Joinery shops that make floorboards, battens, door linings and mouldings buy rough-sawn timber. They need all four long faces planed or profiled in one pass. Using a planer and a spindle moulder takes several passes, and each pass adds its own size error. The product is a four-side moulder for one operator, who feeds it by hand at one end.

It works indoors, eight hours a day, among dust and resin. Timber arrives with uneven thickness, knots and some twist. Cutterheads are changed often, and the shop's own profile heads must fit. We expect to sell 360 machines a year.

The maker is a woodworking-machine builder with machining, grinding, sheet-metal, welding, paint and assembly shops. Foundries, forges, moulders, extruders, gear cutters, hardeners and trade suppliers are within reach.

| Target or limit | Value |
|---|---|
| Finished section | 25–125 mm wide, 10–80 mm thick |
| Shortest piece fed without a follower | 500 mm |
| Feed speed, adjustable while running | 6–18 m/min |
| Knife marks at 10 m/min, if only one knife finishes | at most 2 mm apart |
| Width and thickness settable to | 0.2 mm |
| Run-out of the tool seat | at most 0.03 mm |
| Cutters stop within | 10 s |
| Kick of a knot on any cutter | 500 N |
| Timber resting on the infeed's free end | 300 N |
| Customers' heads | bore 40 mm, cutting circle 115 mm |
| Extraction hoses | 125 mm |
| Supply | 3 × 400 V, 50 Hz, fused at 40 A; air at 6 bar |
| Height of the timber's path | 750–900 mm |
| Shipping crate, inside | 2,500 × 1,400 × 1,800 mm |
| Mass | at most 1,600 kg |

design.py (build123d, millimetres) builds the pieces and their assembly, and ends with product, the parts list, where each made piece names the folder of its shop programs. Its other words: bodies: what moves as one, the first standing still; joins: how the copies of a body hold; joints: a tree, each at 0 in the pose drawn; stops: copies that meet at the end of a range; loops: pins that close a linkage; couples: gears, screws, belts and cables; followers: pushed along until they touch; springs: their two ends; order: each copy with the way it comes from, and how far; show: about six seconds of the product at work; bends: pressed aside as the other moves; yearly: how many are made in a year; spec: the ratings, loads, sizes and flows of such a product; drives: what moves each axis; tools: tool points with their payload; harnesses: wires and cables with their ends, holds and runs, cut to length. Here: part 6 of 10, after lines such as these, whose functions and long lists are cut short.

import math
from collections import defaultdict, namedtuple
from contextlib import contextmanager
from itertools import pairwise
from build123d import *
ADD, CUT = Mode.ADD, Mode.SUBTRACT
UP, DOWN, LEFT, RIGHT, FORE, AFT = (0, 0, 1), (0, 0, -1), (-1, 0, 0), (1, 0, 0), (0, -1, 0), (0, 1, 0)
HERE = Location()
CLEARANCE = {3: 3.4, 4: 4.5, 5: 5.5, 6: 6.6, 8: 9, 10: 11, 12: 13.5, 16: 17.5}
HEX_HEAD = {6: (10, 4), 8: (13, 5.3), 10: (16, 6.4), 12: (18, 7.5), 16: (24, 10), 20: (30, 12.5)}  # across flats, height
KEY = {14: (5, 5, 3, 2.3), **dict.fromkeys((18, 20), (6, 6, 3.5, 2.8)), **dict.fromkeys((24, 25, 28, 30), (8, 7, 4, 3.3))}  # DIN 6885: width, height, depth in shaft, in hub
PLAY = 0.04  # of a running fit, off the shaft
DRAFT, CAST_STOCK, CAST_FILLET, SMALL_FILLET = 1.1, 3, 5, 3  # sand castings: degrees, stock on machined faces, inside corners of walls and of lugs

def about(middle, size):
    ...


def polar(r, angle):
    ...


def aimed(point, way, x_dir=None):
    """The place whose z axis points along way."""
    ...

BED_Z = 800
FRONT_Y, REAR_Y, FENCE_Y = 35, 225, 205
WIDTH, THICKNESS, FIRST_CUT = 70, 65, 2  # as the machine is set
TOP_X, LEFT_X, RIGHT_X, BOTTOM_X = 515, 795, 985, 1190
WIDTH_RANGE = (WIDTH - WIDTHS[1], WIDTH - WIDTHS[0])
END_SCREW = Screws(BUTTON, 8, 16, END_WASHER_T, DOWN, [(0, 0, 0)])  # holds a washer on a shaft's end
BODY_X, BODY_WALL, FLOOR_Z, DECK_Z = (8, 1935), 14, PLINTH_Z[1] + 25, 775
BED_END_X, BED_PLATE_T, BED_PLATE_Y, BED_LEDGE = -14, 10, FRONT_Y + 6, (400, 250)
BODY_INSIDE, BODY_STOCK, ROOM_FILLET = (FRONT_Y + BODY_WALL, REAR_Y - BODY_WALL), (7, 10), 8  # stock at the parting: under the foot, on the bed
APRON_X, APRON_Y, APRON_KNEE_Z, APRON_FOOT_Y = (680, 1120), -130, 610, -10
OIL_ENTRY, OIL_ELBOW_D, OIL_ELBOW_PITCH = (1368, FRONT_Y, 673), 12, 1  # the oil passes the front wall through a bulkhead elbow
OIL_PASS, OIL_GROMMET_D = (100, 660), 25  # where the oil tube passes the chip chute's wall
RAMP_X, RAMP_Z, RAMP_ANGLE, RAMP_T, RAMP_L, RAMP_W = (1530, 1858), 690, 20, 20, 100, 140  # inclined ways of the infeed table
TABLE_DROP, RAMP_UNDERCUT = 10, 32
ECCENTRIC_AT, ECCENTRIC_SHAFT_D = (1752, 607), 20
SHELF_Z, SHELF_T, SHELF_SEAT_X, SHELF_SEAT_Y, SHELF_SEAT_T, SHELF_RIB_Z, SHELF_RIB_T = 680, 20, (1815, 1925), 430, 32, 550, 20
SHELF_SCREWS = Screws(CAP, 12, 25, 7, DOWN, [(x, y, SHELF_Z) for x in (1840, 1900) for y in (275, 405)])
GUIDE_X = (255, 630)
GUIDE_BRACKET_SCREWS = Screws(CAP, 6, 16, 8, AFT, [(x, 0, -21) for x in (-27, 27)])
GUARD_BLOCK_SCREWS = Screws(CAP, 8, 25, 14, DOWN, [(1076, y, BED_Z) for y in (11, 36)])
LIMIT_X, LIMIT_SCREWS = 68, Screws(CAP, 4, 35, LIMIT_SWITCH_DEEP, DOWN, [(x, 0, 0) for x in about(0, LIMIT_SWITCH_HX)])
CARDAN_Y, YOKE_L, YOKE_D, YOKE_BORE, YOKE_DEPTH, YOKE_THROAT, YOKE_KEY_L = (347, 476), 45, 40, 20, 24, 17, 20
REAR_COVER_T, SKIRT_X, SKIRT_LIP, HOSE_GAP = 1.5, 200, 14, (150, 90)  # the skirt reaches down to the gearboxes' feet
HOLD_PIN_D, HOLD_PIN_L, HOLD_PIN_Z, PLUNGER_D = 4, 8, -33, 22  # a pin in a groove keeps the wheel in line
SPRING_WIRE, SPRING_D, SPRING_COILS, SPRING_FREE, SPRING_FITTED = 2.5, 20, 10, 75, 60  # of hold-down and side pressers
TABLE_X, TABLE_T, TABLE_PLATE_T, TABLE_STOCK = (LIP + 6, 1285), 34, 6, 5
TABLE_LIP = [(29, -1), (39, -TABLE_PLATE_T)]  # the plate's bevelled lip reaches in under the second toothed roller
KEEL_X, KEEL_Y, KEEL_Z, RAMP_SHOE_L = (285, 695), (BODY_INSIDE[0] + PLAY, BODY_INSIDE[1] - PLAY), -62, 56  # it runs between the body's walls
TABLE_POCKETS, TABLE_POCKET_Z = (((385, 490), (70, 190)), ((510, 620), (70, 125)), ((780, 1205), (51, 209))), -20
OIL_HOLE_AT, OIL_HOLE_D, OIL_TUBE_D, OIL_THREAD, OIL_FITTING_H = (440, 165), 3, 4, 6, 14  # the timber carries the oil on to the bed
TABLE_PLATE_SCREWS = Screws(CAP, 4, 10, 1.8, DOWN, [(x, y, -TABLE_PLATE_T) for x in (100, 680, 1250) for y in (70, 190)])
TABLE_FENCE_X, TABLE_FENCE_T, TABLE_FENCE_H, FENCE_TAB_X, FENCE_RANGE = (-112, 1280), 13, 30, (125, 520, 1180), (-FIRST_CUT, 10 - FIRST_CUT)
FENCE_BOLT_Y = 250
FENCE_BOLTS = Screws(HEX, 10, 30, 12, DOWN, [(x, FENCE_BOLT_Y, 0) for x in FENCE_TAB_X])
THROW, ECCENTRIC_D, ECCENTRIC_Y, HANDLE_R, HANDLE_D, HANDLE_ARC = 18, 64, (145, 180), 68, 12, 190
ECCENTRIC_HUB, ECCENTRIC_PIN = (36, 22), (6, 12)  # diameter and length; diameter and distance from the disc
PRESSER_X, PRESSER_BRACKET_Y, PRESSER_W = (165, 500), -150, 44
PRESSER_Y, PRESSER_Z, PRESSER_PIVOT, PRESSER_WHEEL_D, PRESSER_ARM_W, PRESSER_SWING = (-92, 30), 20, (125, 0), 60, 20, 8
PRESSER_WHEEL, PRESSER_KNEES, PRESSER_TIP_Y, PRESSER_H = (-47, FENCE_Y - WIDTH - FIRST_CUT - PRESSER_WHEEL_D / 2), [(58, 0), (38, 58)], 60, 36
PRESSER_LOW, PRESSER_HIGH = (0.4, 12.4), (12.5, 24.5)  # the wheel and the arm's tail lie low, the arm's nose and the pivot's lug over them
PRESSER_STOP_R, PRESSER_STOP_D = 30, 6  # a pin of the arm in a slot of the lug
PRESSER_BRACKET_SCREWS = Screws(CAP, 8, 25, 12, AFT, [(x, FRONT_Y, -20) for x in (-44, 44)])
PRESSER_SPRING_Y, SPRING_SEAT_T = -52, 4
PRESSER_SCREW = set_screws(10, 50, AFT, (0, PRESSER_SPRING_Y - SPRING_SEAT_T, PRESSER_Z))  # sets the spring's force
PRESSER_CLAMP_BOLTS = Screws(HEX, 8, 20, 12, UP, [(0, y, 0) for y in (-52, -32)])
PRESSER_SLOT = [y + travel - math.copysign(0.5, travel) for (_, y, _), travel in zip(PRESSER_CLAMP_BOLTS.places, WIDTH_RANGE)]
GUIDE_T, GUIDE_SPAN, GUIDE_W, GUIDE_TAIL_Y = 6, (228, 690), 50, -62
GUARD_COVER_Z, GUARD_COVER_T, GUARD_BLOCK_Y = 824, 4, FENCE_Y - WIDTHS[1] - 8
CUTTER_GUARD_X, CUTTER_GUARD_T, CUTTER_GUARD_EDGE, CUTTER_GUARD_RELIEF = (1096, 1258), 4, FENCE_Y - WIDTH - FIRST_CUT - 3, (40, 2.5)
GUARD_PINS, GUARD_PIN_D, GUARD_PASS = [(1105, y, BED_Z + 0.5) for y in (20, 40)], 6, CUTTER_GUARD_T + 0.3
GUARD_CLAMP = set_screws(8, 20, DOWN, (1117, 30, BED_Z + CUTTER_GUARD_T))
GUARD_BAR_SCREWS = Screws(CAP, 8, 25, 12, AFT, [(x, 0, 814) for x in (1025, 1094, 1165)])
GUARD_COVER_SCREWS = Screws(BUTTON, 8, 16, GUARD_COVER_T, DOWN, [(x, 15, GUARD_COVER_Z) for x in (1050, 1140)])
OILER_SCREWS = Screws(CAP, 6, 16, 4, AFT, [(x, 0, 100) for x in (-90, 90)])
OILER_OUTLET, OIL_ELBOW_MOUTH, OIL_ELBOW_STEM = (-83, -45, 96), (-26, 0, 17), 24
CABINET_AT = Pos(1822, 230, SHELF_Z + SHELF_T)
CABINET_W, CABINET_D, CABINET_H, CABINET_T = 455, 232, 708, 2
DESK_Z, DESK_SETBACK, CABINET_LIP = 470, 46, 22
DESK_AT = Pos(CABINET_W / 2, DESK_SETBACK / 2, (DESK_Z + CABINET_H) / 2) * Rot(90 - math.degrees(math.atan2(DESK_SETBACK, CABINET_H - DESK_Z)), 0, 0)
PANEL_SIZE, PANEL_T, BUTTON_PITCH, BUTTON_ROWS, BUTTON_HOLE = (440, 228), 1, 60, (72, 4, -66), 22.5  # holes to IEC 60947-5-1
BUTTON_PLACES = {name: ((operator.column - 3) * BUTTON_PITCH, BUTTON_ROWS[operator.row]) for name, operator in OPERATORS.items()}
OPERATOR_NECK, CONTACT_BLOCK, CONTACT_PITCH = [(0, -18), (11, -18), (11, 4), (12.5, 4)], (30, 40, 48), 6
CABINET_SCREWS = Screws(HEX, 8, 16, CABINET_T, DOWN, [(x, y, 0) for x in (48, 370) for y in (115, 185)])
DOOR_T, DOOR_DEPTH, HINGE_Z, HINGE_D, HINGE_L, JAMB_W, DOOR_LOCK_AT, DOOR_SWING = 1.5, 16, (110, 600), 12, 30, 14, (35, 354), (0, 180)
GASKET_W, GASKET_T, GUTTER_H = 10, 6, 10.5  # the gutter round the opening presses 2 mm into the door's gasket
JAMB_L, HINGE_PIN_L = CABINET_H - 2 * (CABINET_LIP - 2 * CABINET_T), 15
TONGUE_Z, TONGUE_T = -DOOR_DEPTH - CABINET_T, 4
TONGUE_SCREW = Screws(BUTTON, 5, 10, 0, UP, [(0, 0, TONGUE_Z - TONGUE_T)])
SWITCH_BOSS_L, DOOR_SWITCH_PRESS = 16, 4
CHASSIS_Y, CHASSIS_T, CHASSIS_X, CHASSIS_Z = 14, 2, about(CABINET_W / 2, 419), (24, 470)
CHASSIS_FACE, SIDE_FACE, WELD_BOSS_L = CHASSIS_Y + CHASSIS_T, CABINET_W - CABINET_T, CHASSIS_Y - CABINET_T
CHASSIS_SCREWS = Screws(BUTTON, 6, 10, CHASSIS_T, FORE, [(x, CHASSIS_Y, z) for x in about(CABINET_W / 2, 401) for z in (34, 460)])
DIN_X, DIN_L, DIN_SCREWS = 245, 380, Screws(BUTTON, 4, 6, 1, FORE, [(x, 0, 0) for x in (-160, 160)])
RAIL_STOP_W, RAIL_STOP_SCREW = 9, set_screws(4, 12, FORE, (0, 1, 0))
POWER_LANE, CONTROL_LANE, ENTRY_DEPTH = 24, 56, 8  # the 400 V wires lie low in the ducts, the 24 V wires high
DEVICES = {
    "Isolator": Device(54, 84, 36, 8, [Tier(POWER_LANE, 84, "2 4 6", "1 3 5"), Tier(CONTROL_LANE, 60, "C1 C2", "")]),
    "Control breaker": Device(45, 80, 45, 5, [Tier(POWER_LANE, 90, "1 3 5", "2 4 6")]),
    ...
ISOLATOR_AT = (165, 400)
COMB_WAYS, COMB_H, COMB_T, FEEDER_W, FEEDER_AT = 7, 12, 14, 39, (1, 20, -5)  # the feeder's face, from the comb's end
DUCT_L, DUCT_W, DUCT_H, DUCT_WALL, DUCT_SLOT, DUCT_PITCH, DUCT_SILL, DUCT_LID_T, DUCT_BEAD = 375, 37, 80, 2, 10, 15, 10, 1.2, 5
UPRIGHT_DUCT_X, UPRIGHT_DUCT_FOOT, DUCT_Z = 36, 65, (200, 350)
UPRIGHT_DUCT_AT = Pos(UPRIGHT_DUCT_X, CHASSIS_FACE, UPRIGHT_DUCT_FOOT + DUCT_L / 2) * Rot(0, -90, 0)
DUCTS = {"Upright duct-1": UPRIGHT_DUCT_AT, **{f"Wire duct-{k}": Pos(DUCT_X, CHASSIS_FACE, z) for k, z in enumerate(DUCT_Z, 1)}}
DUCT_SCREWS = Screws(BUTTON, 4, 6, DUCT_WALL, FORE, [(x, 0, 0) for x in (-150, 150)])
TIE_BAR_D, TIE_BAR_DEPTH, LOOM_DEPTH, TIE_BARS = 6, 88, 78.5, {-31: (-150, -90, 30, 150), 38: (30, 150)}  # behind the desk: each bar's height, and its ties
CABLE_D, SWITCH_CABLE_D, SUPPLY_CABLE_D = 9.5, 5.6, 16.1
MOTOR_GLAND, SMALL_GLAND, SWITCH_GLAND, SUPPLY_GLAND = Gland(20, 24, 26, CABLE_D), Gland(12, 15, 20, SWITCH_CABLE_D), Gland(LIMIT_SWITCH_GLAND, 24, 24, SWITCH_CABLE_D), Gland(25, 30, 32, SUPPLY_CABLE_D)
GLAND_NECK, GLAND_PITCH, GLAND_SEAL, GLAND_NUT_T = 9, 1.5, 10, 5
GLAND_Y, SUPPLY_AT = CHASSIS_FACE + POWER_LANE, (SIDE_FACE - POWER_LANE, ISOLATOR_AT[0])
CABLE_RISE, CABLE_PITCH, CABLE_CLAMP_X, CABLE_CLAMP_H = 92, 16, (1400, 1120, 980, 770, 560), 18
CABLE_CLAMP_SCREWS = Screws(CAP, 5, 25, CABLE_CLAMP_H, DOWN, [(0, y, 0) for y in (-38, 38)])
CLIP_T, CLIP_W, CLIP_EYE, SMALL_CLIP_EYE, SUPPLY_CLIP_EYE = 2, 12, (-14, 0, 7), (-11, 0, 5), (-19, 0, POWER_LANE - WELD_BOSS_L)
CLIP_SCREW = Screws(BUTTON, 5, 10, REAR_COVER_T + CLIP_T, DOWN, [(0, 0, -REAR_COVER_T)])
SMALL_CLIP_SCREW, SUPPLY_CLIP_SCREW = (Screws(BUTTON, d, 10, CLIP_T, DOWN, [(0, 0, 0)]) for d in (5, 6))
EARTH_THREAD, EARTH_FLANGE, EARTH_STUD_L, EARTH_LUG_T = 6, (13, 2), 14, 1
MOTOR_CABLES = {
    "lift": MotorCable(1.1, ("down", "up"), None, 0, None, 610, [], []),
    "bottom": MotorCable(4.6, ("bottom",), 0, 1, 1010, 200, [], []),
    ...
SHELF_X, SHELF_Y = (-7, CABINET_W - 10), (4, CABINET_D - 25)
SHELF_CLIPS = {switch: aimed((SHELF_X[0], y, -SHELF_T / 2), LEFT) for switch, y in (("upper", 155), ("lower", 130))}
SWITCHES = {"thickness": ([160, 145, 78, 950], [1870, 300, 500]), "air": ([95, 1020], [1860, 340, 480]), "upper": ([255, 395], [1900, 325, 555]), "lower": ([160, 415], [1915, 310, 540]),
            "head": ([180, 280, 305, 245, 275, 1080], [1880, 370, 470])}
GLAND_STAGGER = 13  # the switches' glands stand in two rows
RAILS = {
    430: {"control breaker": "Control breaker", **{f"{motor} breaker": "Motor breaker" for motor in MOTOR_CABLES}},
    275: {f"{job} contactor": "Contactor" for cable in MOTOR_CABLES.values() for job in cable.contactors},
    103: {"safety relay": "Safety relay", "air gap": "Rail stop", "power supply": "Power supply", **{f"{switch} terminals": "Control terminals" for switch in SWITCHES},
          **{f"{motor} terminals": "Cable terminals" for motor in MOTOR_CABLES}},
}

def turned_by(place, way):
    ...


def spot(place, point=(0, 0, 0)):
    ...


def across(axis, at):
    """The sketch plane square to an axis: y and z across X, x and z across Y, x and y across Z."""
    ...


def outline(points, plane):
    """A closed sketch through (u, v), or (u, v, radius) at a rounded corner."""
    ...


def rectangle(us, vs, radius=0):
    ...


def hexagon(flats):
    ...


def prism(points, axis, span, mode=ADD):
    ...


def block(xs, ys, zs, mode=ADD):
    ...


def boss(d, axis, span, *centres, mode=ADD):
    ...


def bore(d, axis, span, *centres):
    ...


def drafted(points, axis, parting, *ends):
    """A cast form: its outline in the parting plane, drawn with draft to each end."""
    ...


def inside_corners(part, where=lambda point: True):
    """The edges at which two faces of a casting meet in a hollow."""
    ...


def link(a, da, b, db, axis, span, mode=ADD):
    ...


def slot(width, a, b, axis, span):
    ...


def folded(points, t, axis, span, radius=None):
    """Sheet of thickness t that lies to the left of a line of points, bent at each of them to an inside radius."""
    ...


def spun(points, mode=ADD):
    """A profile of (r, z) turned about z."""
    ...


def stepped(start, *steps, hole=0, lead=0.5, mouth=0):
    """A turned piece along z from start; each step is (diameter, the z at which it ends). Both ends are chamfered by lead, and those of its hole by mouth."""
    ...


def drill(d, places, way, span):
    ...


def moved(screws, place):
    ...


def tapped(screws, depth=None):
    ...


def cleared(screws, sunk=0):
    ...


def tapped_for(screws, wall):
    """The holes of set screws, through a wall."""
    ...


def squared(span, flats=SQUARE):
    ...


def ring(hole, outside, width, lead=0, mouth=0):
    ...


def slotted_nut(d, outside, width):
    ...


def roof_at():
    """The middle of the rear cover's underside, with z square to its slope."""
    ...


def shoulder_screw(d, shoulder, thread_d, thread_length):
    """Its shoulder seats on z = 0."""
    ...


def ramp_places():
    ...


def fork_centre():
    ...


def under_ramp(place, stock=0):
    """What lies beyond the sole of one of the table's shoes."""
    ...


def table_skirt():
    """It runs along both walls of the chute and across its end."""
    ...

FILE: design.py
def infeed_table_form():
    """As cast, top down in the mould."""
    (x0, x1), top, (fork_x, fork_z), lug_y = TABLE_X, TABLE_STOCK - 1, fork_centre(), FENCE_BOLT_Y + 25
    lugs = [corner for x in FENCE_TAB_X[::-1] for corner in ((x + 25, REAR_Y, 6), (x + 25, lug_y, 6), (x - 25, lug_y, 6), (x - 25, REAR_Y, 6))]
    with BuildPart() as form:
        drafted([(x0, FRONT_Y - TABLE_STOCK), (x1, FRONT_Y - TABLE_STOCK), (x1, REAR_Y), *lugs, (x0, REAR_Y)], "Z", top, -TABLE_T)
        for end in ([(x0, -TABLE_PLATE_T), (x0, -TABLE_T), (x0 + 24, -TABLE_T)], [(x1 - 50, -TABLE_T), (x1, -TABLE_T), (x1, -14)]):
            prism(end, "Y", (FRONT_Y - TABLE_STOCK, REAR_Y), CUT)
        drafted(rectangle(KEEL_X, (BODY_INSIDE[0] - TABLE_STOCK, BODY_INSIDE[1] + TABLE_STOCK), 4), "Z", -TABLE_T, KEEL_Z)
        drafted(table_skirt(), "Z", -TABLE_T, KEEL_Z)
        fillet(inside_corners(form.part), 3)
        for place in ramp_places():
            drafted(rectangle([spot(place, (x, 0, 0))[0] for x in about(0, RAMP_SHOE_L - 2)], about(sum(KEEL_Y) / 2, RAMP_W - 8), 4), "Z", KEEL_Z, spot(place)[2] - 20)
            prism(under_ramp(place, TABLE_STOCK), "Y", KEEL_Y, CUT)
        drafted(rectangle(about(fork_x, ECCENTRIC_D + 24), ECCENTRIC_Y, 4), "Z", KEEL_Z, fork_z - 25)
        for xs, ys in TABLE_POCKETS:
            extrude(outline(rectangle(xs, ys, 15), across("Z", TABLE_POCKET_Z)), KEEL_Z, taper=-3, mode=CUT)
        fillet(inside_corners(form.part, lambda p: abs(p.Z - TABLE_POCKET_Z) < 1 or abs(p.Z - KEEL_Z) < 1), 3)
    return form.part

def make_infeed_table():
    """It is slung under its two ends, beside the keel."""
    (fork_x, fork_z), beside_keel = fork_centre(), (KEEL_X[0] - 10, KEEL_X[1] + 10)
    with BuildPart() as table:
        add(infeed_table_form())
        prism([(0, -TABLE_T), (FRONT_Y, -TABLE_T), (FRONT_Y, -0.5), (BED_PLATE_Y, -0.5), (BED_PLATE_Y, -TABLE_PLATE_T), (300, -TABLE_PLATE_T), (300, 10), (0, 10)], "X", TABLE_X, CUT)
        for ys in ((FRONT_Y, KEEL_Y[0]), (KEEL_Y[1], REAR_Y)):
            block(beside_keel, ys, (KEEL_Z, -TABLE_T), CUT)
        for place in ramp_places():
            prism(under_ramp(place), "Y", KEEL_Y, CUT)
            drill(10, [spot(place)], turned_by(place, UP), (0, 20))
        slot(ECCENTRIC_D + PLAY, (fork_x, fork_z + 12), (fork_x, fork_z - 40), "Y", ECCENTRIC_Y)
        for screws in (TABLE_PLATE_SCREWS, FENCE_BOLTS, *[moved(PRESSER_BRACKET_SCREWS, Pos(x, 0, 0)) for x in PRESSER_X]):
            tapped(screws)
        bore(OIL_THREAD, "Z", (TABLE_POCKET_Z, 0), OIL_HOLE_AT)
    return table.part


def make_table_plate():
    with BuildPart() as plate:
        prism([*TABLE_LIP, (TABLE_X[1], -TABLE_PLATE_T), (TABLE_X[1], 0), (TABLE_LIP[0][0], 0)], "Y", (BED_PLATE_Y, REAR_Y))
        cleared(TABLE_PLATE_SCREWS, sunk=5)
        bore(OIL_HOLE_D, "Z", (-TABLE_PLATE_T, 0), OIL_HOLE_AT)
    return plate.part


def make_way_screw():
    return shoulder_screw(12, RAMP_T + 0.05, 10, 16)


def make_eccentric():
    half, (hub_d, hub_length), (pin_d, pin_off) = (ECCENTRIC_Y[1] - ECCENTRIC_Y[0]) / 2, ECCENTRIC_HUB, ECCENTRIC_PIN
    with BuildPart() as eccentric:
        boss(ECCENTRIC_D, "Z", (-half, half), (THROW, 0))
        boss(hub_d, "Z", (-half - hub_length, -half))
        bore(ECCENTRIC_SHAFT_D, "Z", (-half - hub_length, half))
        bore(pin_d, "X", about(0, hub_d), (0, -half - pin_off))
    return eccentric.part


def make_eccentric_shaft():
    """z = 0 is the body's front; it points to the rear, where a lever draws the disc tight."""
    with BuildPart() as shaft:
        stepped(-5, (ECCENTRIC_SHAFT_D - PLAY, REAR_Y - FRONT_Y - 1))
        bore(10, "Z", (REAR_Y - FRONT_Y - 28, REAR_Y - FRONT_Y))
        bore(ECCENTRIC_PIN[0], "X", about(0, ECCENTRIC_SHAFT_D), (0, ECCENTRIC_Y[0] - ECCENTRIC_PIN[1] - FRONT_Y))
    return shaft.part


def make_handle_disc():
    return ring(ECCENTRIC_SHAFT_D, 2 * HANDLE_R + 16, 5)


def make_table_handle():
    with BuildPart() as handle:
        with BuildSketch(Plane.XZ):
            with Locations((HANDLE_R, 0)):
                Circle(HANDLE_D / 2)
        revolve(axis=Axis.Z, revolution_arc=HANDLE_ARC)
    return handle.part


def make_large_washer():
    return ring(10.5, 30, 2.5)


def make_infeed_fence():
    """Its nose arches over the bottom cutter, and just clears the bed with the table at its lowest."""
    (x0, x1), over_bed, over_cutter = TABLE_FENCE_X, TABLE_DROP + 0.5, TABLE_DROP + 4
    with BuildPart() as fence:
        prism([(x0, over_bed), (-50, over_bed), (-40, over_cutter), (25, over_cutter), (45, 0), (x1, 0), (x1, TABLE_FENCE_H, 8), (x0, TABLE_FENCE_H)], "Y", (0, TABLE_FENCE_T))
    return fence.part


def make_fence_tab():
    """Origin at its bolt."""
    with BuildPart() as tab:
        block(about(0, 50), (FENCE_Y + FIRST_CUT + TABLE_FENCE_T - FENCE_BOLT_Y, 20), (0, FENCE_BOLTS.grip))
        prism(rectangle(about(0, 10.2), (-FENCE_RANGE[1] - 5, 5 - FENCE_RANGE[0]), 5), "Z", (0, FENCE_BOLTS.grip), CUT)
    return tab.part


def presser_bracket_form():
    """As cast, top down in the mould."""
    stock = CAST_STOCK + 1
    front, back = FRONT_Y - PRESSER_BRACKET_SCREWS.grip - stock, FRONT_Y + stock
    half = [(30, PRESSER_BRACKET_Y, 3), (30, front, CAST_FILLET), (54, front), (54, back)]
    with BuildPart() as form:
        drafted([*half, *[(-x, *rest) for x, *rest in half[::-1]]], "Z", CAST_STOCK, -TABLE_T)
        prism([(back, CAST_STOCK), (PRESSER_BRACKET_Y, CAST_STOCK), (PRESSER_BRACKET_Y, -26, 5), (front - 10, -TABLE_T), (back, -TABLE_T)], "X", about(0, 120), Mode.INTERSECT)
    return form.part


def presser_seats():
    """They are milled for the heads of the bracket's screws."""
    seat = FRONT_Y - PRESSER_BRACKET_SCREWS.grip
    return [rectangle(xs, (seat - 16, seat), 6) for xs in ((-70, -31), (31, 70))]


def make_presser_bracket():
    with BuildPart() as bracket:
        add(presser_bracket_form())
        block(about(0, 120), (PRESSER_BRACKET_Y, FRONT_Y), (-TABLE_T, 0), Mode.INTERSECT)
        for seat in presser_seats():
            prism(seat, "Z", (-TABLE_T, 0), CUT)
        slot(9, *[(0, y) for y in PRESSER_SLOT], "Z", (-TABLE_T, 0))
        slot(24, *[(0, y) for y in PRESSER_SLOT], "Z", (-TABLE_T, -PRESSER_CLAMP_BOLTS.grip))
        cleared(PRESSER_BRACKET_SCREWS)
    return bracket.part


def make_presser_housing():
    (x0, x1), top = about(0, PRESSER_W), PRESSER_H
    with BuildPart() as housing:
        prism([(x0, 0), (x1, 0), (x1, top, 8), (x0, top, 8)], "Y", PRESSER_Y)
        bore(PLUNGER_D, "Y", (PRESSER_SPRING_Y - SPRING_SEAT_T - 6, PRESSER_Y[1]), (0, PRESSER_Z))
        bore(PRESSER_SCREW.d, "Y", PRESSER_Y, (0, PRESSER_Z))
        tapped(PRESSER_CLAMP_BOLTS, PRESSER_Z)
    return housing.part


def make_spring_seat():
    return ring(0, PLUNGER_D - 1, SPRING_SEAT_T)


def presser_stop_slot():
    play = math.degrees(0.5 / PRESSER_STOP_R)
    return polar(-PRESSER_STOP_R, play), polar(-PRESSER_STOP_R, PRESSER_SWING - play)


def make_presser_lug():
    """Welded to the housing's side; origin at the arm's pivot."""
    root = PRESSER_W / 2 - PRESSER_PIVOT[0]
    with BuildPart() as lug:
        prism([(root, -26), (12, -12, 10), (12, 12, 10), (root, 12)], "Z", PRESSER_HIGH)
        bore(10, "Z", PRESSER_HIGH)
        slot(PRESSER_STOP_D + 1, *presser_stop_slot(), "Z", PRESSER_HIGH)
    return lug.part


def make_presser_plunger():
    length = PRESSER_TIP_Y - PRESSER_SPRING_Y - SPRING_FITTED
    with BuildPart() as plunger:
        spun([(0, 0), ((PLUNGER_D - PLAY) / 2, 0), ((PLUNGER_D - PLAY) / 2, length, 10), (0, length)])
    return plunger.part


def from_pivot(point):
    return point[0] - PRESSER_PIVOT[0], point[1] - PRESSER_PIVOT[1]


def presser_tail():
    """Milled down, so that it passes under the lug and the first feed roller."""
    return rectangle((from_pivot((PRESSER_W / 2, 0))[0], 30), (-30, 110))


def make_presser_arm():
    """Origin at its pivot. It is cranked round the housing."""
    (pad_x, pad_y), wheel, zs = from_pivot((0, PRESSER_TIP_Y)), from_pivot(PRESSER_WHEEL), (PRESSER_LOW[0], PRESSER_HIGH[1])
    with BuildPart() as arm:
        for start, end in pairwise([(0, 0), *map(from_pivot, PRESSER_KNEES), wheel]):
            link(start, PRESSER_ARM_W, end, PRESSER_ARM_W, "Z", zs)
        prism(rectangle((pad_x - 12, pad_x + 30), (pad_y, pad_y + 18), 4), "Z", zs)
        prism(presser_tail(), "Z", (PRESSER_LOW[1], zs[1]), CUT)
        bore(PRESSER_WHEEL_D + 4, "Z", (0, PRESSER_HIGH[0]), wheel)
        bore(8, "Z", zs)
        bore(PRESSER_STOP_D, "Z", zs, (-PRESSER_STOP_R, 0))
        bore(10, "Z", zs, wheel)
    return arm.part


def make_presser_wheel():
    with BuildPart() as wheel:
        stepped(PRESSER_LOW[0], (PRESSER_WHEEL_D, PRESSER_LOW[1]), hole=8, lead=1)
    return wheel.part


def make_presser_screw():
    return shoulder_screw(10, 12.2, 8, 11)


def make_guide_bracket():
    with BuildPart() as bracket:
        prism(rectangle(about(0, 70), (-30, 0), 2), "Y", (-GUIDE_BRACKET_SCREWS.grip, 0))
        block(about(0, 36), (-FRONT_Y - 20, 0), (-18, 0))
        bore(10, "Z", (-18, 0), (0, -FRONT_Y))
        cleared(GUIDE_BRACKET_SCREWS)
    return bracket.part


def make_side_guide():
    """Thinner than the thinnest timber, so that it passes under the top cutter. Origin on its guiding edge."""
    (x0, x1), edge = GUIDE_SPAN, FENCE_Y - WIDTH
    with BuildPart() as guide:
        prism([(x0, -GUIDE_W, 4), (x1, -GUIDE_W, 4), (x1, -6), (x1 - 30, 0), (x0, 0, 4)], "Z", (0, GUIDE_T))
        for x in GUIDE_X:
            prism(rectangle(about(x, 48), (GUIDE_TAIL_Y - edge, 10 - GUIDE_W), 3), "Z", (0, GUIDE_T))
            prism(rectangle(about(x, 10.2), (-edge - WIDTH_RANGE[1] - 5, 5 - edge - WIDTH_RANGE[0]), 5), "Z", (0, GUIDE_T), CUT)
    return guide.part


def on_guard(screws):
    return moved(screws, Pos(-APRON_X[1], 0, -BED_Z))


def make_guard_block():
    ys = (0, GUARD_BLOCK_Y)
    with BuildPart() as part:
        block((-110, 60), ys, (0, GUARD_COVER_Z - BED_Z))
        block((-110, -62), ys, (0, 1), CUT)  # the right slide runs under it
        block((CUTTER_GUARD_X[0] - 1 - APRON_X[1], 60), ys, (0, GUARD_PASS), CUT)
        cleared(on_guard(GUARD_BLOCK_SCREWS), sunk=10)
        tapped(on_guard(GUARD_BAR_SCREWS))
        tapped(on_guard(GUARD_COVER_SCREWS))
        tapped_for(on_guard(GUARD_CLAMP), GUARD_CLAMP.length)
        bore(GUARD_PIN_D, "Z", (0, GUARD_COVER_Z - BED_Z), *[(x - APRON_X[1], y) for x, y, _ in GUARD_PINS])
    return part.part


def make_guard_bar():
    notch, top = CUTTER_GUARD_X[0] - 2 - APRON_X[1], GUARD_COVER_Z - BED_Z
    with BuildPart() as bar:
        prism([(-115, 1), (notch - 4, 1), (notch, GUARD_PASS + 0.5), (138, GUARD_PASS + 0.5), (138, top), (-115, top)], "Y", (-GUARD_BAR_SCREWS.grip, 0))
        cleared(on_guard(GUARD_BAR_SCREWS))
    return bar.part


def make_guard_cover():
    with BuildPart() as cover:
        prism(rectangle((-112, 140), (-14, GUARD_BLOCK_Y + 3), 6), "Z", (0, GUARD_COVER_T))
        bore(CLEARANCE[8], "Z", (0, GUARD_COVER_T), *[p[:2] for screws in (GUARD_COVER_SCREWS, GUARD_CLAMP) for p in on_guard(screws).places])
    return cover.part


def make_cutter_guard():
    """It covers what the timber leaves bare of the bottom cutter; light alloy, which can't harm a knife. Origin over the spindle."""
    (x0, x1), zs, pin_x = [x - BOTTOM_X for x in CUTTER_GUARD_X], (0, CUTTER_GUARD_T), GUARD_PINS[0][0] - BOTTOM_X
    ends = [(pin_x, y - travel) for (_, y, _), travel in zip(GUARD_PINS, WIDTH_RANGE[::-1])]
    tail, heel, neck = ends[0][1] - 10, FRONT_Y - WIDTH_RANGE[1], x0 + 30
    with BuildPart() as guard:
        prism([(x0, tail, 4), (neck, tail, 4), (neck, heel, 6), (x1, heel, 6), (x1, CUTTER_GUARD_EDGE - 4, 6), (x1 - 16, CUTTER_GUARD_EDGE), (x0, CUTTER_GUARD_EDGE, 6)], "Z", zs)
        slot(GUARD_PIN_D + 0.2, *ends, "Z", zs)
        block(about(0, CUTTER_GUARD_RELIEF[0]), (heel, CUTTER_GUARD_EDGE), (0, CUTTER_GUARD_RELIEF[1]), CUT)
    return guard.part


def make_oiler_tank():
    with BuildPart() as tank:
        prism(rectangle((-72, 72), (-90, -6), 28), "Z", (0, 88))
        fillet(tank.edges().group_by(Axis.Z)[0], 14)
        prism(rectangle((-69, 69), (-87, -9), 25), "Z", (14, 88), CUT)
    return tank.part


def make_oiler_lid():
    with BuildPart() as lid:
        prism(rectangle((-75, 75), (-93, -3), 30), "Z", (88, 104))
        prism(rectangle((-98, 98), (88, 112), 5), "Y", (-OILER_SCREWS.grip, 0))
        boss(10, "X", about(0, -2 * OILER_OUTLET[0]), OILER_OUTLET[1:])  # its right outlet is plugged
        drill(OIL_TUBE_D, [OILER_OUTLET], RIGHT, (0, 10))
        cleared(OILER_SCREWS)
    return lid.part


def make_oil_fitting():
    with BuildPart() as fitting:
        stepped(-6, (OIL_THREAD, 0), (8, OIL_FITTING_H), hole=2.5)
        for zs in ((0, 4), (7, 13)):
            prism(hexagon(10), "Z", zs)
        bore(2.5, "Z", (0, OIL_FITTING_H))
        bore(OIL_TUBE_D, "Z", (4, OIL_FITTING_H))
    return fitting.part


def make_oil_elbow():
    """Origin under its hexagon. One tube goes into its arm, the other into the end of its threaded stem."""
    mouth, _, height = OIL_ELBOW_MOUTH
    with BuildPart() as elbow:
        stepped(-OIL_ELBOW_STEM, (OIL_ELBOW_D - 2, -BODY_WALL), (OIL_ELBOW_D, 0), (16, height + 9), lead=1)
        prism(hexagon(17), "Z", (0, 6))
        boss(12, "X", (mouth + 2, 0), (0, height))
        boss(14, "X", (mouth, mouth + 2), (0, height))  # release ring
        for start, way, depth in ((OIL_ELBOW_MOUTH, RIGHT, -mouth), ((0, 0, -OIL_ELBOW_STEM), UP, OIL_ELBOW_STEM + height + 2)):
            drill(OIL_TUBE_D, [start], way, (0, 14))
            drill(OIL_HOLE_D, [start], way, (0, depth))
    return elbow.part


def make_tube_grommet():
    return ring(OIL_TUBE_D, OIL_GROMMET_D, BODY_WALL, 0.5)


def make_oiler_knob():
    with BuildPart() as knob:
        spun([(0, 0), (14, 0), (14, 8), (23, 8), (23, 24, 5), (0, 24)])
    return knob.part


# ---- Control cabinet


def rail_row(z):
    """Name, piece and x of what a rail carries side by side between its end stops."""
    x = DIN_X - DIN_L / 2 + 1
    for name, piece in {"first stop": "Rail stop", **RAILS[z], "last stop": "Rail stop"}.items():
        width = DEVICES[piece].width if piece in DEVICES else RAIL_STOP_W
        yield name, piece, x + width / 2
        x += width


def gland_at(cable):
    """Each gland lies under its cable's terminals."""
    y = GLAND_Y - GLAND_STAGGER * (-1) ** list(SWITCHES).index(cable) if cable in SWITCHES else GLAND_Y
    return next((x, y) for name, _, x in rail_row(min(RAILS)) if name == f"{cable} terminals")


def make_cabinet_shelf():
    zs = (-SHELF_T, 0)
    with BuildPart() as shelf:
        prism(rectangle(SHELF_X, SHELF_Y, 8), "Z", zs)
        slot(52, *[(gland_at(cable)[0], GLAND_Y) for cable in ("thickness", "feed")], "Z", zs)
        slot(48, SUPPLY_AT, (CABINET_W, SUPPLY_AT[1]), "Z", zs)
        cleared(moved(SHELF_SCREWS, CABINET_AT.inverse()), sunk=13)
        tapped(CABINET_SCREWS, SHELF_T)
        for place in SHELF_CLIPS.values():
            tapped(moved(SMALL_CLIP_SCREW, place))
    return shelf.part


def cabinet_section():
    return [(CABINET_D, CABINET_H), (DESK_SETBACK, CABINET_H), (0, DESK_Z), (0, 0), (CABINET_D, 0)]


def make_cabinet_shell():
    low, high = about(CABINET_H / 2, CABINET_H - 2 * (CABINET_LIP - CABINET_T))
    with BuildPart() as shell:
        folded([(CABINET_D + GUTTER_H, high), (CABINET_D, high), *cabinet_section(), (CABINET_D, low), (CABINET_D + GUTTER_H, low)], CABINET_T, "X", (CABINET_T, SIDE_FACE))
        for x in (CABINET_T, SIDE_FACE):
            block(about(x, 2 * JAMB_W), (CABINET_D - CABINET_T, CABINET_D + GUTTER_H), about(CABINET_H / 2, JAMB_L), CUT)
        drill(BUTTON_HOLE, [spot(DESK_AT, (x, y, 0)) for x, y in BUTTON_PLACES.values()], turned_by(DESK_AT, DOWN), (-1, CABINET_T + 1))
        for gland, centres in ((MOTOR_GLAND, map(gland_at, MOTOR_CABLES)), (SMALL_GLAND, map(gland_at, SWITCHES)), (SUPPLY_GLAND, [SUPPLY_AT])):
            bore(gland.thread + 0.5, "Z", (0, CABINET_T), *centres)
        cleared(CABINET_SCREWS)
    return shell.part


def cabinet_side():
    prism([(*p, 2 * CABINET_T) for p in cabinet_section()], "X", (0, CABINET_T))


def make_cabinet_side():
    with BuildPart() as side:
        cabinet_side()
    return side.part


def make_cabinet_switch_side():
    with BuildPart() as side:
        cabinet_side()
        bore(BUTTON_HOLE, "X", (0, CABINET_T), ISOLATOR_AT)
    return side.part


def make_door_jamb():
    with BuildPart() as jamb:
        folded([(JAMB_W - CABINET_T, GUTTER_H), (JAMB_W - CABINET_T, 0), (0, 0)], CABINET_T, "Z", about(0, JAMB_L))
    return jamb.part


def make_button_panel():
    with BuildPart() as panel:
        prism(rectangle(about(0, PANEL_SIZE[0]), about(0, PANEL_SIZE[1]), 3), "Z", (0, PANEL_T))
        bore(BUTTON_HOLE, "Z", (0, PANEL_T), *BUTTON_PLACES.values())
    return panel.part


def make_cabinet_door():  # at the rear
    relief = 4
    with BuildPart() as door:
        folded([(CABINET_W, 0), (CABINET_W, DOOR_DEPTH), (0, DOOR_DEPTH), (0, 0)], DOOR_T, "Z", (relief, CABINET_H - relief))
        folded([(0, 0), (DOOR_DEPTH, 0), (DOOR_DEPTH, CABINET_H), (0, CABINET_H)], DOOR_T, "X", (relief, CABINET_W - relief))
        bore(BUTTON_HOLE, "Y", (0, DOOR_DEPTH), DOOR_LOCK_AT)
    return door.part


def make_door_gasket():
    width, height = CABINET_W - CABINET_T - 2 * JAMB_W, CABINET_H + CABINET_T - 2 * CABINET_LIP
    with BuildPart() as gasket:
        for more, mode in ((GASKET_W, ADD), (-GASKET_W, CUT)):
            block(about(CABINET_W / 2, width + more), (DOOR_DEPTH - DOOR_T - GASKET_T, DOOR_DEPTH - DOOR_T), about(CABINET_H / 2, height + more), mode)
    return gasket.part


def make_tie_bar():
    with BuildPart() as bar:
        boss(TIE_BAR_D, "X", about(0, CABINET_W - 2 * CABINET_T))
    return bar.part


def make_hinge_pin_half():
    with BuildPart() as half:
        stepped(-HINGE_L, (HINGE_D, 0), (6, HINGE_PIN_L))
        block((-HINGE_D / 2 - 1, 0), (-6, -1), (-HINGE_L, 0))
    return half.part


def make_hinge_socket_half():
    with BuildPart() as half:
        stepped(0, (HINGE_D, HINGE_L))
        prism([(-5, 0), (0, 0), (-2, 17), (-HINGE_D / 2 - 1, 17), (-HINGE_D / 2 - 1, 8), (-5, 6)], "Z", (0, HINGE_L))
        block((0, HINGE_D / 2 + 1), (0, 5), (0, HINGE_L))  # meets the cabinet's side when the door is wide open
        bore(6.1, "Z", (0, HINGE_PIN_L + 1))
    return half.part


def make_door_lock_barrel():
    with BuildPart() as lock:
        stepped(-DOOR_DEPTH - CABINET_T + 0.1, (22, 0), (28, 4), hole=10.1)
    return lock.part


def make_door_lock_spindle():
    with BuildPart() as part:
        stepped(TONGUE_Z - TONGUE_T, (10, 4.05), (16, 9))
        squared((6, 9), 8)
        squared((TONGUE_Z - TONGUE_T, TONGUE_Z), 7)
        tapped(TONGUE_SCREW)
    return part.part


def make_door_lock_tongue():
    zs = (TONGUE_Z - TONGUE_T, TONGUE_Z)
    with BuildPart() as tongue:
        link((0, 0), 18, (-22, 0), 14, "Z", zs)
        for side in (-1, 1):  # ramps that draw the door onto its gasket
            prism([(1.5 * side, zs[1]), (7 * side, zs[0] + 1), (9 * side, zs[0] + 1), (9 * side, zs[1])], "X", (-30, -10), CUT)
        block(about(0, 7.05), about(0, 7.05), zs, CUT)
    return tongue.part


def make_panel_nut():
    return slotted_nut(22, 27.5, 4)


def make_button_bezel():
    with BuildPart() as bezel:
        stepped(0, (30, 9), hole=22.1, lead=1)
        bore(25.1, "Z", (4, 9))
    return bezel.part


def make_contact_block():
    width, height, depth = CONTACT_BLOCK
    with BuildPart() as contacts:
        prism(rectangle(about(0, width), about(0, height), 3), "Z", (-depth, 0))
        bore(22, "Z", (-18, 0))
        bore(4, "Z", (-depth, ENTRY_DEPTH - depth), *[(x, 0) for x in spaced(4, CONTACT_PITCH)])
    return contacts.part


def make_lamp_block():
    return make_contact_block()


def button_cap(height):
    with BuildPart() as cap:
        spun([*OPERATOR_NECK, (12.5, height, 2), (0, height)])
    return cap.part


def make_green_button():
    return button_cap(14)


def make_red_button():
    return button_cap(15)


def make_white_lens():
    return button_cap(18)


def make_amber_lens():
    return button_cap(18)


def make_stop_mushroom():
    with BuildPart() as head:
        spun([*OPERATOR_NECK, (12.5, 20), (20, 20), (20, 32, 7), (0, 33)])
    return head.part


def make_selector_knob():
    with BuildPart() as knob:
        spun([*OPERATOR_NECK, (12.5, 13), (0, 13)])
        link((-6, -6), 7, (8, 8), 6, "Z", (13, 28))
    return knob.part


def make_isolator_handle():
    with BuildPart() as handle:
        boss(22, "Z", (-16, 0))
        prism(rectangle(about(0, 64), about(0, 64), 6), "Z", (0, 8))
        link((0, -18), 14, (0, 22), 10, "Z", (8, 32))
    return handle.part


def make_weld_boss():
    return ring(CHASSIS_SCREWS.d, 14, WELD_BOSS_L)


def make_switch_boss():
    return ring(LIMIT_SCREWS.d, 10, SWITCH_BOSS_L)


def rail_at(z):
    return Pos(DIN_X, CHASSIS_FACE, z)


def make_chassis_plate():
    with BuildPart() as plate:
        prism(rectangle(CHASSIS_X, CHASSIS_Z, 4), "Y", (CHASSIS_Y, CHASSIS_FACE))
        cleared(CHASSIS_SCREWS)
        for z in RAILS:
            tapped(moved(DIN_SCREWS, rail_at(z)))
        for place in DUCTS.values():
            tapped(moved(DUCT_SCREWS, place))
    return plate.part


def make_din_rail():
    half = [(13.5, 0), (13.5, 6.5), (17.5, 6.5), (17.5, 7.5), (12.5, 7.5), (12.5, 1)]
    with BuildPart() as rail:
        prism([*[(y, z) for z, y in half], *[(y, -z) for z, y in half[::-1]]], "X", about(0, DIN_L))
        cleared(DIN_SCREWS)
    return rail.part


def rail_groove(width):
    """Lips that take the flanges of a 35 x 7.5 rail, EN 60715."""
    block(about(0, width), (3, 7.5), about(0, 32), CUT)
    block(about(0, width), (6.4, 7.5), about(0, 35.1), CUT)


def make_rail_stop():
    with BuildPart() as stop:
        block(about(0, RAIL_STOP_W), (3, 24), about(0, 44))
        rail_groove(RAIL_STOP_W)
        tapped_for(RAIL_STOP_SCREW, 24)
    return stop.part


def spaced(count, pitch):
    return [(k - (count - 1) / 2) * pitch for k in range(count)]


def terminal_rows(device):
    """Of each row of terminals: its names, their pitch, and the place whose z is the way the wires leave."""
    return [(names.split(), device.width / len(names.split()), aimed((0, tier.lane, way[2] * tier.height / 2), way))
            for tier in device.tiers for names, way in ((tier.above, UP), (tier.below, DOWN)) if names]


def device_case(device, back, tool_holes=True):
    """A nose, and a step behind it for each row of terminals: wires enter from above or below, and a screwdriver frees them from the front."""
    xs = about(0, device.width)
    block(xs, (back, device.depth), about(0, device.nose))
    for _, _, row in terminal_rows(device):
        block(xs, (back, row.position.Y + 12), (0, row.position.Z))
    for names, pitch, row in terminal_rows(device):
        places = spaced(len(names), pitch)
        drill(device.entry, [spot(row, (x, 0, 0)) for x in places], turned_by(row, DOWN), (0, ENTRY_DEPTH))
        if tool_holes:
            drill(device.entry, [spot(row, (x, 0, -5)) for x in places], AFT, (7, 12))


def rail_device(piece):
    with BuildPart() as device:
        device_case(DEVICES[piece], 3)
        rail_groove(DEVICES[piece].width)
    return device.part


def make_isolator():
    with BuildPart() as switch:
        device_case(DEVICES["Isolator"], 0)
        bore(22, "Y", (0, 16))
    return switch.part


def make_motor_breaker():
    return rail_device("Motor breaker")


def make_control_breaker():
    return rail_device("Control breaker")


def make_contactor():
    return rail_device("Contactor")


def make_power_supply():
    device = DEVICES["Power supply"]
    with BuildPart() as supply:
        device_case(device, 3, tool_holes=False)
        rail_groove(device.width)
        with Locations(*[(0, 93, z) for z in about(0, device.nose)]):
            with GridLocations(1, 6, 1, 7):
                Box(device.width - 10, 3, 4, mode=CUT)  # vents
    return supply.part


def make_safety_relay():
    return rail_device("Safety relay")


def make_control_terminals():
    return rail_device("Control terminals")


def make_cable_terminals():
    return rail_device("Cable terminals")


def feeder_row():
    gap, face, z = FEEDER_AT
    return aimed(((COMB_WAYS - 0.5) * DEVICES["Motor breaker"].width + gap + FEEDER_W / 2, face, z), AFT)


def make_comb_busbar():
    """From the middle terminal of the first breaker."""
    breaker, (x, face, z) = DEVICES["Motor breaker"], feeder_row().position
    with BuildPart() as comb:
        block((-breaker.width / 2, x), about(0, COMB_T), (0, COMB_H))
        block(about(x, FEEDER_W), (-COMB_T, face), (2 * z - COMB_H, COMB_H))
        boss(breaker.entry, "Z", (-ENTRY_DEPTH, 0), *[((k - 1) * breaker.width / 3, 0) for k in range(3 * COMB_WAYS)])
        bore(DEVICES["Isolator"].entry, "Y", (face - ENTRY_DEPTH, face), *[(x + u, z) for u in spaced(3, FEEDER_W / 3)])
    return comb.part


def both_sides(half):
    """A section from its upper half."""
    return [*half, *[(y, -z) for y, z in half[::-1]]]


def duct_slots():
    return spaced(DUCT_L // DUCT_PITCH, DUCT_PITCH)


def duct():
    """A channel whose slots narrow at the top to keep the wires in; a bead along each rim takes the lid."""
    side, rim = DUCT_W / 2, DUCT_H - DUCT_LID_T
    inside, bead = side - DUCT_WALL, DUCT_H - DUCT_BEAD
    prism(both_sides([(0, side), (bead - 4, side), (bead - 3, inside), (bead, inside), (bead, side - DUCT_LID_T), (rim, side - DUCT_LID_T),
                      (rim, inside - DUCT_LID_T), (bead - 4, inside - DUCT_LID_T), (bead - 6, inside), (DUCT_WALL, inside)]), "X", about(0, DUCT_L))
    for width, top in ((DUCT_SLOT, bead - 7), (DUCT_SLOT - 6, DUCT_H)):
        with Locations(*[(x, (DUCT_SILL + top) / 2, 0) for x in duct_slots()]):
            Box(width, top - DUCT_SILL, DUCT_W, mode=CUT)
    cleared(DUCT_SCREWS)


def make_wire_duct():
    with BuildPart() as part:
        duct()
    return part.part


def make_upright_duct():
    """A finger is broken out where each level duct meets it."""
    with BuildPart() as part:
        duct()
        for z in DUCT_Z:
            block(about(z - UPRIGHT_DUCT_AT.position.Z, DUCT_PITCH), (DUCT_SILL, DUCT_H), (-DUCT_W / 2, 0), CUT)
    return part.part


def make_duct_lid():
    side, rim, bead = DUCT_W / 2, DUCT_H - DUCT_LID_T, DUCT_H - DUCT_BEAD
    with BuildPart() as lid:
        prism(both_sides([(DUCT_H, side), (bead - 2, side), (bead - 2, side - 1), (bead - 0.5, side - DUCT_WALL), (bead, side - DUCT_WALL), (bead, side - DUCT_LID_T), (rim, side - DUCT_LID_T)]), "X", about(0, DUCT_L))
    return lid.part


def cable_gland(gland):
    """Its thread is to EN 60423; its seal is drawn shut on the cable."""
    with BuildPart() as part:
        stepped(-GLAND_NECK, (gland.thread, 1), (gland.flats - 2, gland.height))
        for zs in ((0, 5), (9, gland.height - 6)):
            prism(hexagon(gland.flats), "Z", zs)
        bore(gland.cable, "Z", (-GLAND_NECK, gland.height))
        bore(gland.thread - 4, "Z", (-GLAND_NECK, gland.height - GLAND_SEAL))
    return part.part


def gland_nut(gland):
    with BuildPart() as nut:
        prism(hexagon(gland.flats + 2), "Z", (0, GLAND_NUT_T))
        bore(gland.thread, "Z", (0, GLAND_NUT_T))
    return nut.part


def make_cable_gland():
    return cable_gland(MOTOR_GLAND)


def make_small_gland():
    return cable_gland(SMALL_GLAND)


def make_switch_gland():
    return cable_gland(SWITCH_GLAND)


def make_supply_gland():
    return cable_gland(SUPPLY_GLAND)


def make_gland_nut():
    return gland_nut(MOTOR_GLAND)


def make_small_gland_nut():
    return gland_nut(SMALL_GLAND)


def make_supply_gland_nut():
    return gland_nut(SUPPLY_GLAND)


def make_earth_stud():
    with BuildPart() as stud:
        stepped(0, EARTH_FLANGE, (EARTH_THREAD, EARTH_STUD_L), lead=0.3)
    return stud.part


def make_earth_nut():
    with BuildPart() as nut:
        spun([(0, 0), (7, 0), (7, 1), (5, 2), (0, 2)])
        prism(hexagon(HEX_HEAD[EARTH_THREAD][0]), "Z", (0, EARTH_THREAD))
        bore(EARTH_THREAD, "Z", (0, EARTH_THREAD))
    return nut.part


def cable_lane(k):
    return 0, (k - 1.5) * CABLE_PITCH, CABLE_CLAMP_H / 2


def make_cable_clamp():
    with BuildPart() as clamp:
        prism(rectangle(about(0, 16), about(0, 90), 3), "Z", (0, CABLE_CLAMP_H))
        bore(CABLE_D, "X", about(0, 16), *[cable_lane(k)[1:] for k in range(4)])
        cleared(CABLE_CLAMP_SCREWS)
    return clamp.part


def roof_clip_at(x):
    return roof_at() * Pos(x, 85, REAR_COVER_T)


def p_clip(d, eye, screw):
    x, _, z = eye
    with BuildPart() as clip:
        boss(2 * z - 1, "Y", about(0, CLIP_W), (x, z))
        block((x, screw.d + 1), about(0, CLIP_W), (0, CLIP_T))
        bore(d, "Y", about(0, CLIP_W), (x, z))
        cleared(screw)
    return clip.part


def make_cable_clip():
    return p_clip(CABLE_D, CLIP_EYE, CLIP_SCREW)


def make_small_clip():
    return p_clip(SWITCH_CABLE_D, SMALL_CLIP_EYE, SMALL_CLIP_SCREW)


def make_stick_on_clip():
    eye = (0, SMALL_CLIP_EYE[2])
    with BuildPart() as clip:
        prism(rectangle(about(0, 20), about(0, 20), 2), "Z", (0, 1))
        boss(2 * eye[1] - 1, "Y", about(0, CLIP_W), eye)
        bore(SWITCH_CABLE_D, "Y", about(0, CLIP_W), eye)
    return clip.part


def make_supply_clip():
    return p_clip(SUPPLY_CABLE_D, SUPPLY_CLIP_EYE, SUPPLY_CLIP_SCREW)


# ======== Assembly: where each copy stands, what it moves with, and the order in which it goes on

PLACES, BODIES, ORDER = defaultdict(list), defaultdict(list, frame=[]), [[]]
MOTOR_ENTRIES, SWITCH_ENDS, GRIPS, LUGS, ROWS = ({} for _ in range(5))  # where wires end and are held, by name

Row = namedtuple("Row", "name end way")
JOINS, JOINTS, STOPS, LOOPS, COUPLES, FOLLOWERS, SPRINGS, BENDS, DRIVES, HARNESSES = ([] for _ in range(10))


def copy(piece, place, body):
    PLACES[piece].append(place)
    BODIES[body].append(last(piece))
    return last(piece)


def last(piece):
    return f"{piece}-{len(PLACES[piece])}"


def step(names, way, travel, **more):
    ORDER[-1].append({"put": names, **(more or {"from": list(way), "travel": travel})})
    return names


def put(piece, place, body, way=UP, travel=100, **more):
    return step([copy(piece, place, body)], way, travel, **more)[0]


def put_unit(parts, way=UP, travel=100, **more):
    """The parts of one bought unit, each (piece, place, body), go in together."""
    return step([copy(*part) for part in parts], way, travel, **more)


@contextmanager
def built_aside(name, way, travel, **more):
    ORDER.append([])
    yield
    steps = ORDER.pop()
    ORDER[-1].append({"group": name, "steps": steps})
    step(["@" + name], way, travel, **more)


def way_out(way, travel, *beyond):
    """A piece's way in, from its place outward: a straight move, and any that follow it."""
    return {"path": [list(Vector(way) * travel), *map(list, beyond)]} if beyond else {}


def fasten(screws, body, place=HERE, beyond=()):
    screws = moved(screws, place)
    out, travel = -Vector(screws.way), screws.length + 2
    names = [copy(f"{screws.kind} M{screws.d}x{screws.length}", aimed(Vector(p) + out * screws.grip, out), body) for p in screws.places]
    return step(names, tuple(out), travel, **way_out(out, travel, *beyond))


def join(how, first, *others):
    JOINS.extend([first, other, how] for other in others)
    return first


def put_key(d, middle, length, shaft, body, kind="Key"):
    width, height, depth, _ = KEY[d]
    return put(f"{kind} {width}x{height}x{length}", shaft * aimed((d / 2 - depth, 0, middle), RIGHT, UP), body, turned_by(shaft, RIGHT), 10)


def put_yoke_key(yoke, shaft, body):
    put_key(YOKE_BORE, yoke + (KEY[YOKE_BORE][0] + YOKE_KEY_L) / 2, YOKE_KEY_L, shaft, body, "Square key")


def put_end_washer(piece, end, body, beyond=()):
    """A washer and its screw on a shaft's end; z of that place points away from the shaft."""
    washer = put(piece, end, body, turned_by(end, UP), 10, **way_out(turned_by(end, UP), 10, *beyond))
    fasten(END_SCREW, body, end, beyond)
    return washer


def put_nipples(places, way, body):
    step([copy("Grease nipple", aimed(p, -Vector(way)), body) for p in places], tuple(-Vector(way)), 8)


def put_motor(name, at, fixed, turning, way, travel, *more):
    """Its key points along x. Gives the case and the shaft."""
    return put_unit([(f"{name} case", at, fixed), (f"{name} shaft", at * Rot(0, 0, -90), turning), *[(f"{name} {part}", at, fixed) for part in more]], way, travel)[:2]


def put_bearing(size, place, shaft_body, housing_body, way, travel):
    """Gives the inner ring."""
    return put_unit([(f"Bearing {size} inner", place, shaft_body), (f"Bearing {size} outer", place, housing_body)], way, travel)[0]


def joint(name, kind, on, at, axis, span=None, **more):
    """A joint, and the body that it moves, have one name."""
    JOINTS.append({"name": name, "type": kind, "on": on, "moves": name, "at": list(at), "axis": list(axis), **({"range": sorted(span)} if span else {}), **more})


def stops(name, span, *pairs):
    STOPS.extend({"joint": name, "at": at, "between": list(pair)} for at, pair in zip(span, pairs * 2))


def worm_place(box):
    return aimed((0, box.centres, 0), RIGHT, AFT)


def copies(piece, shape):
    return [place * shape for place in PLACES[piece]]
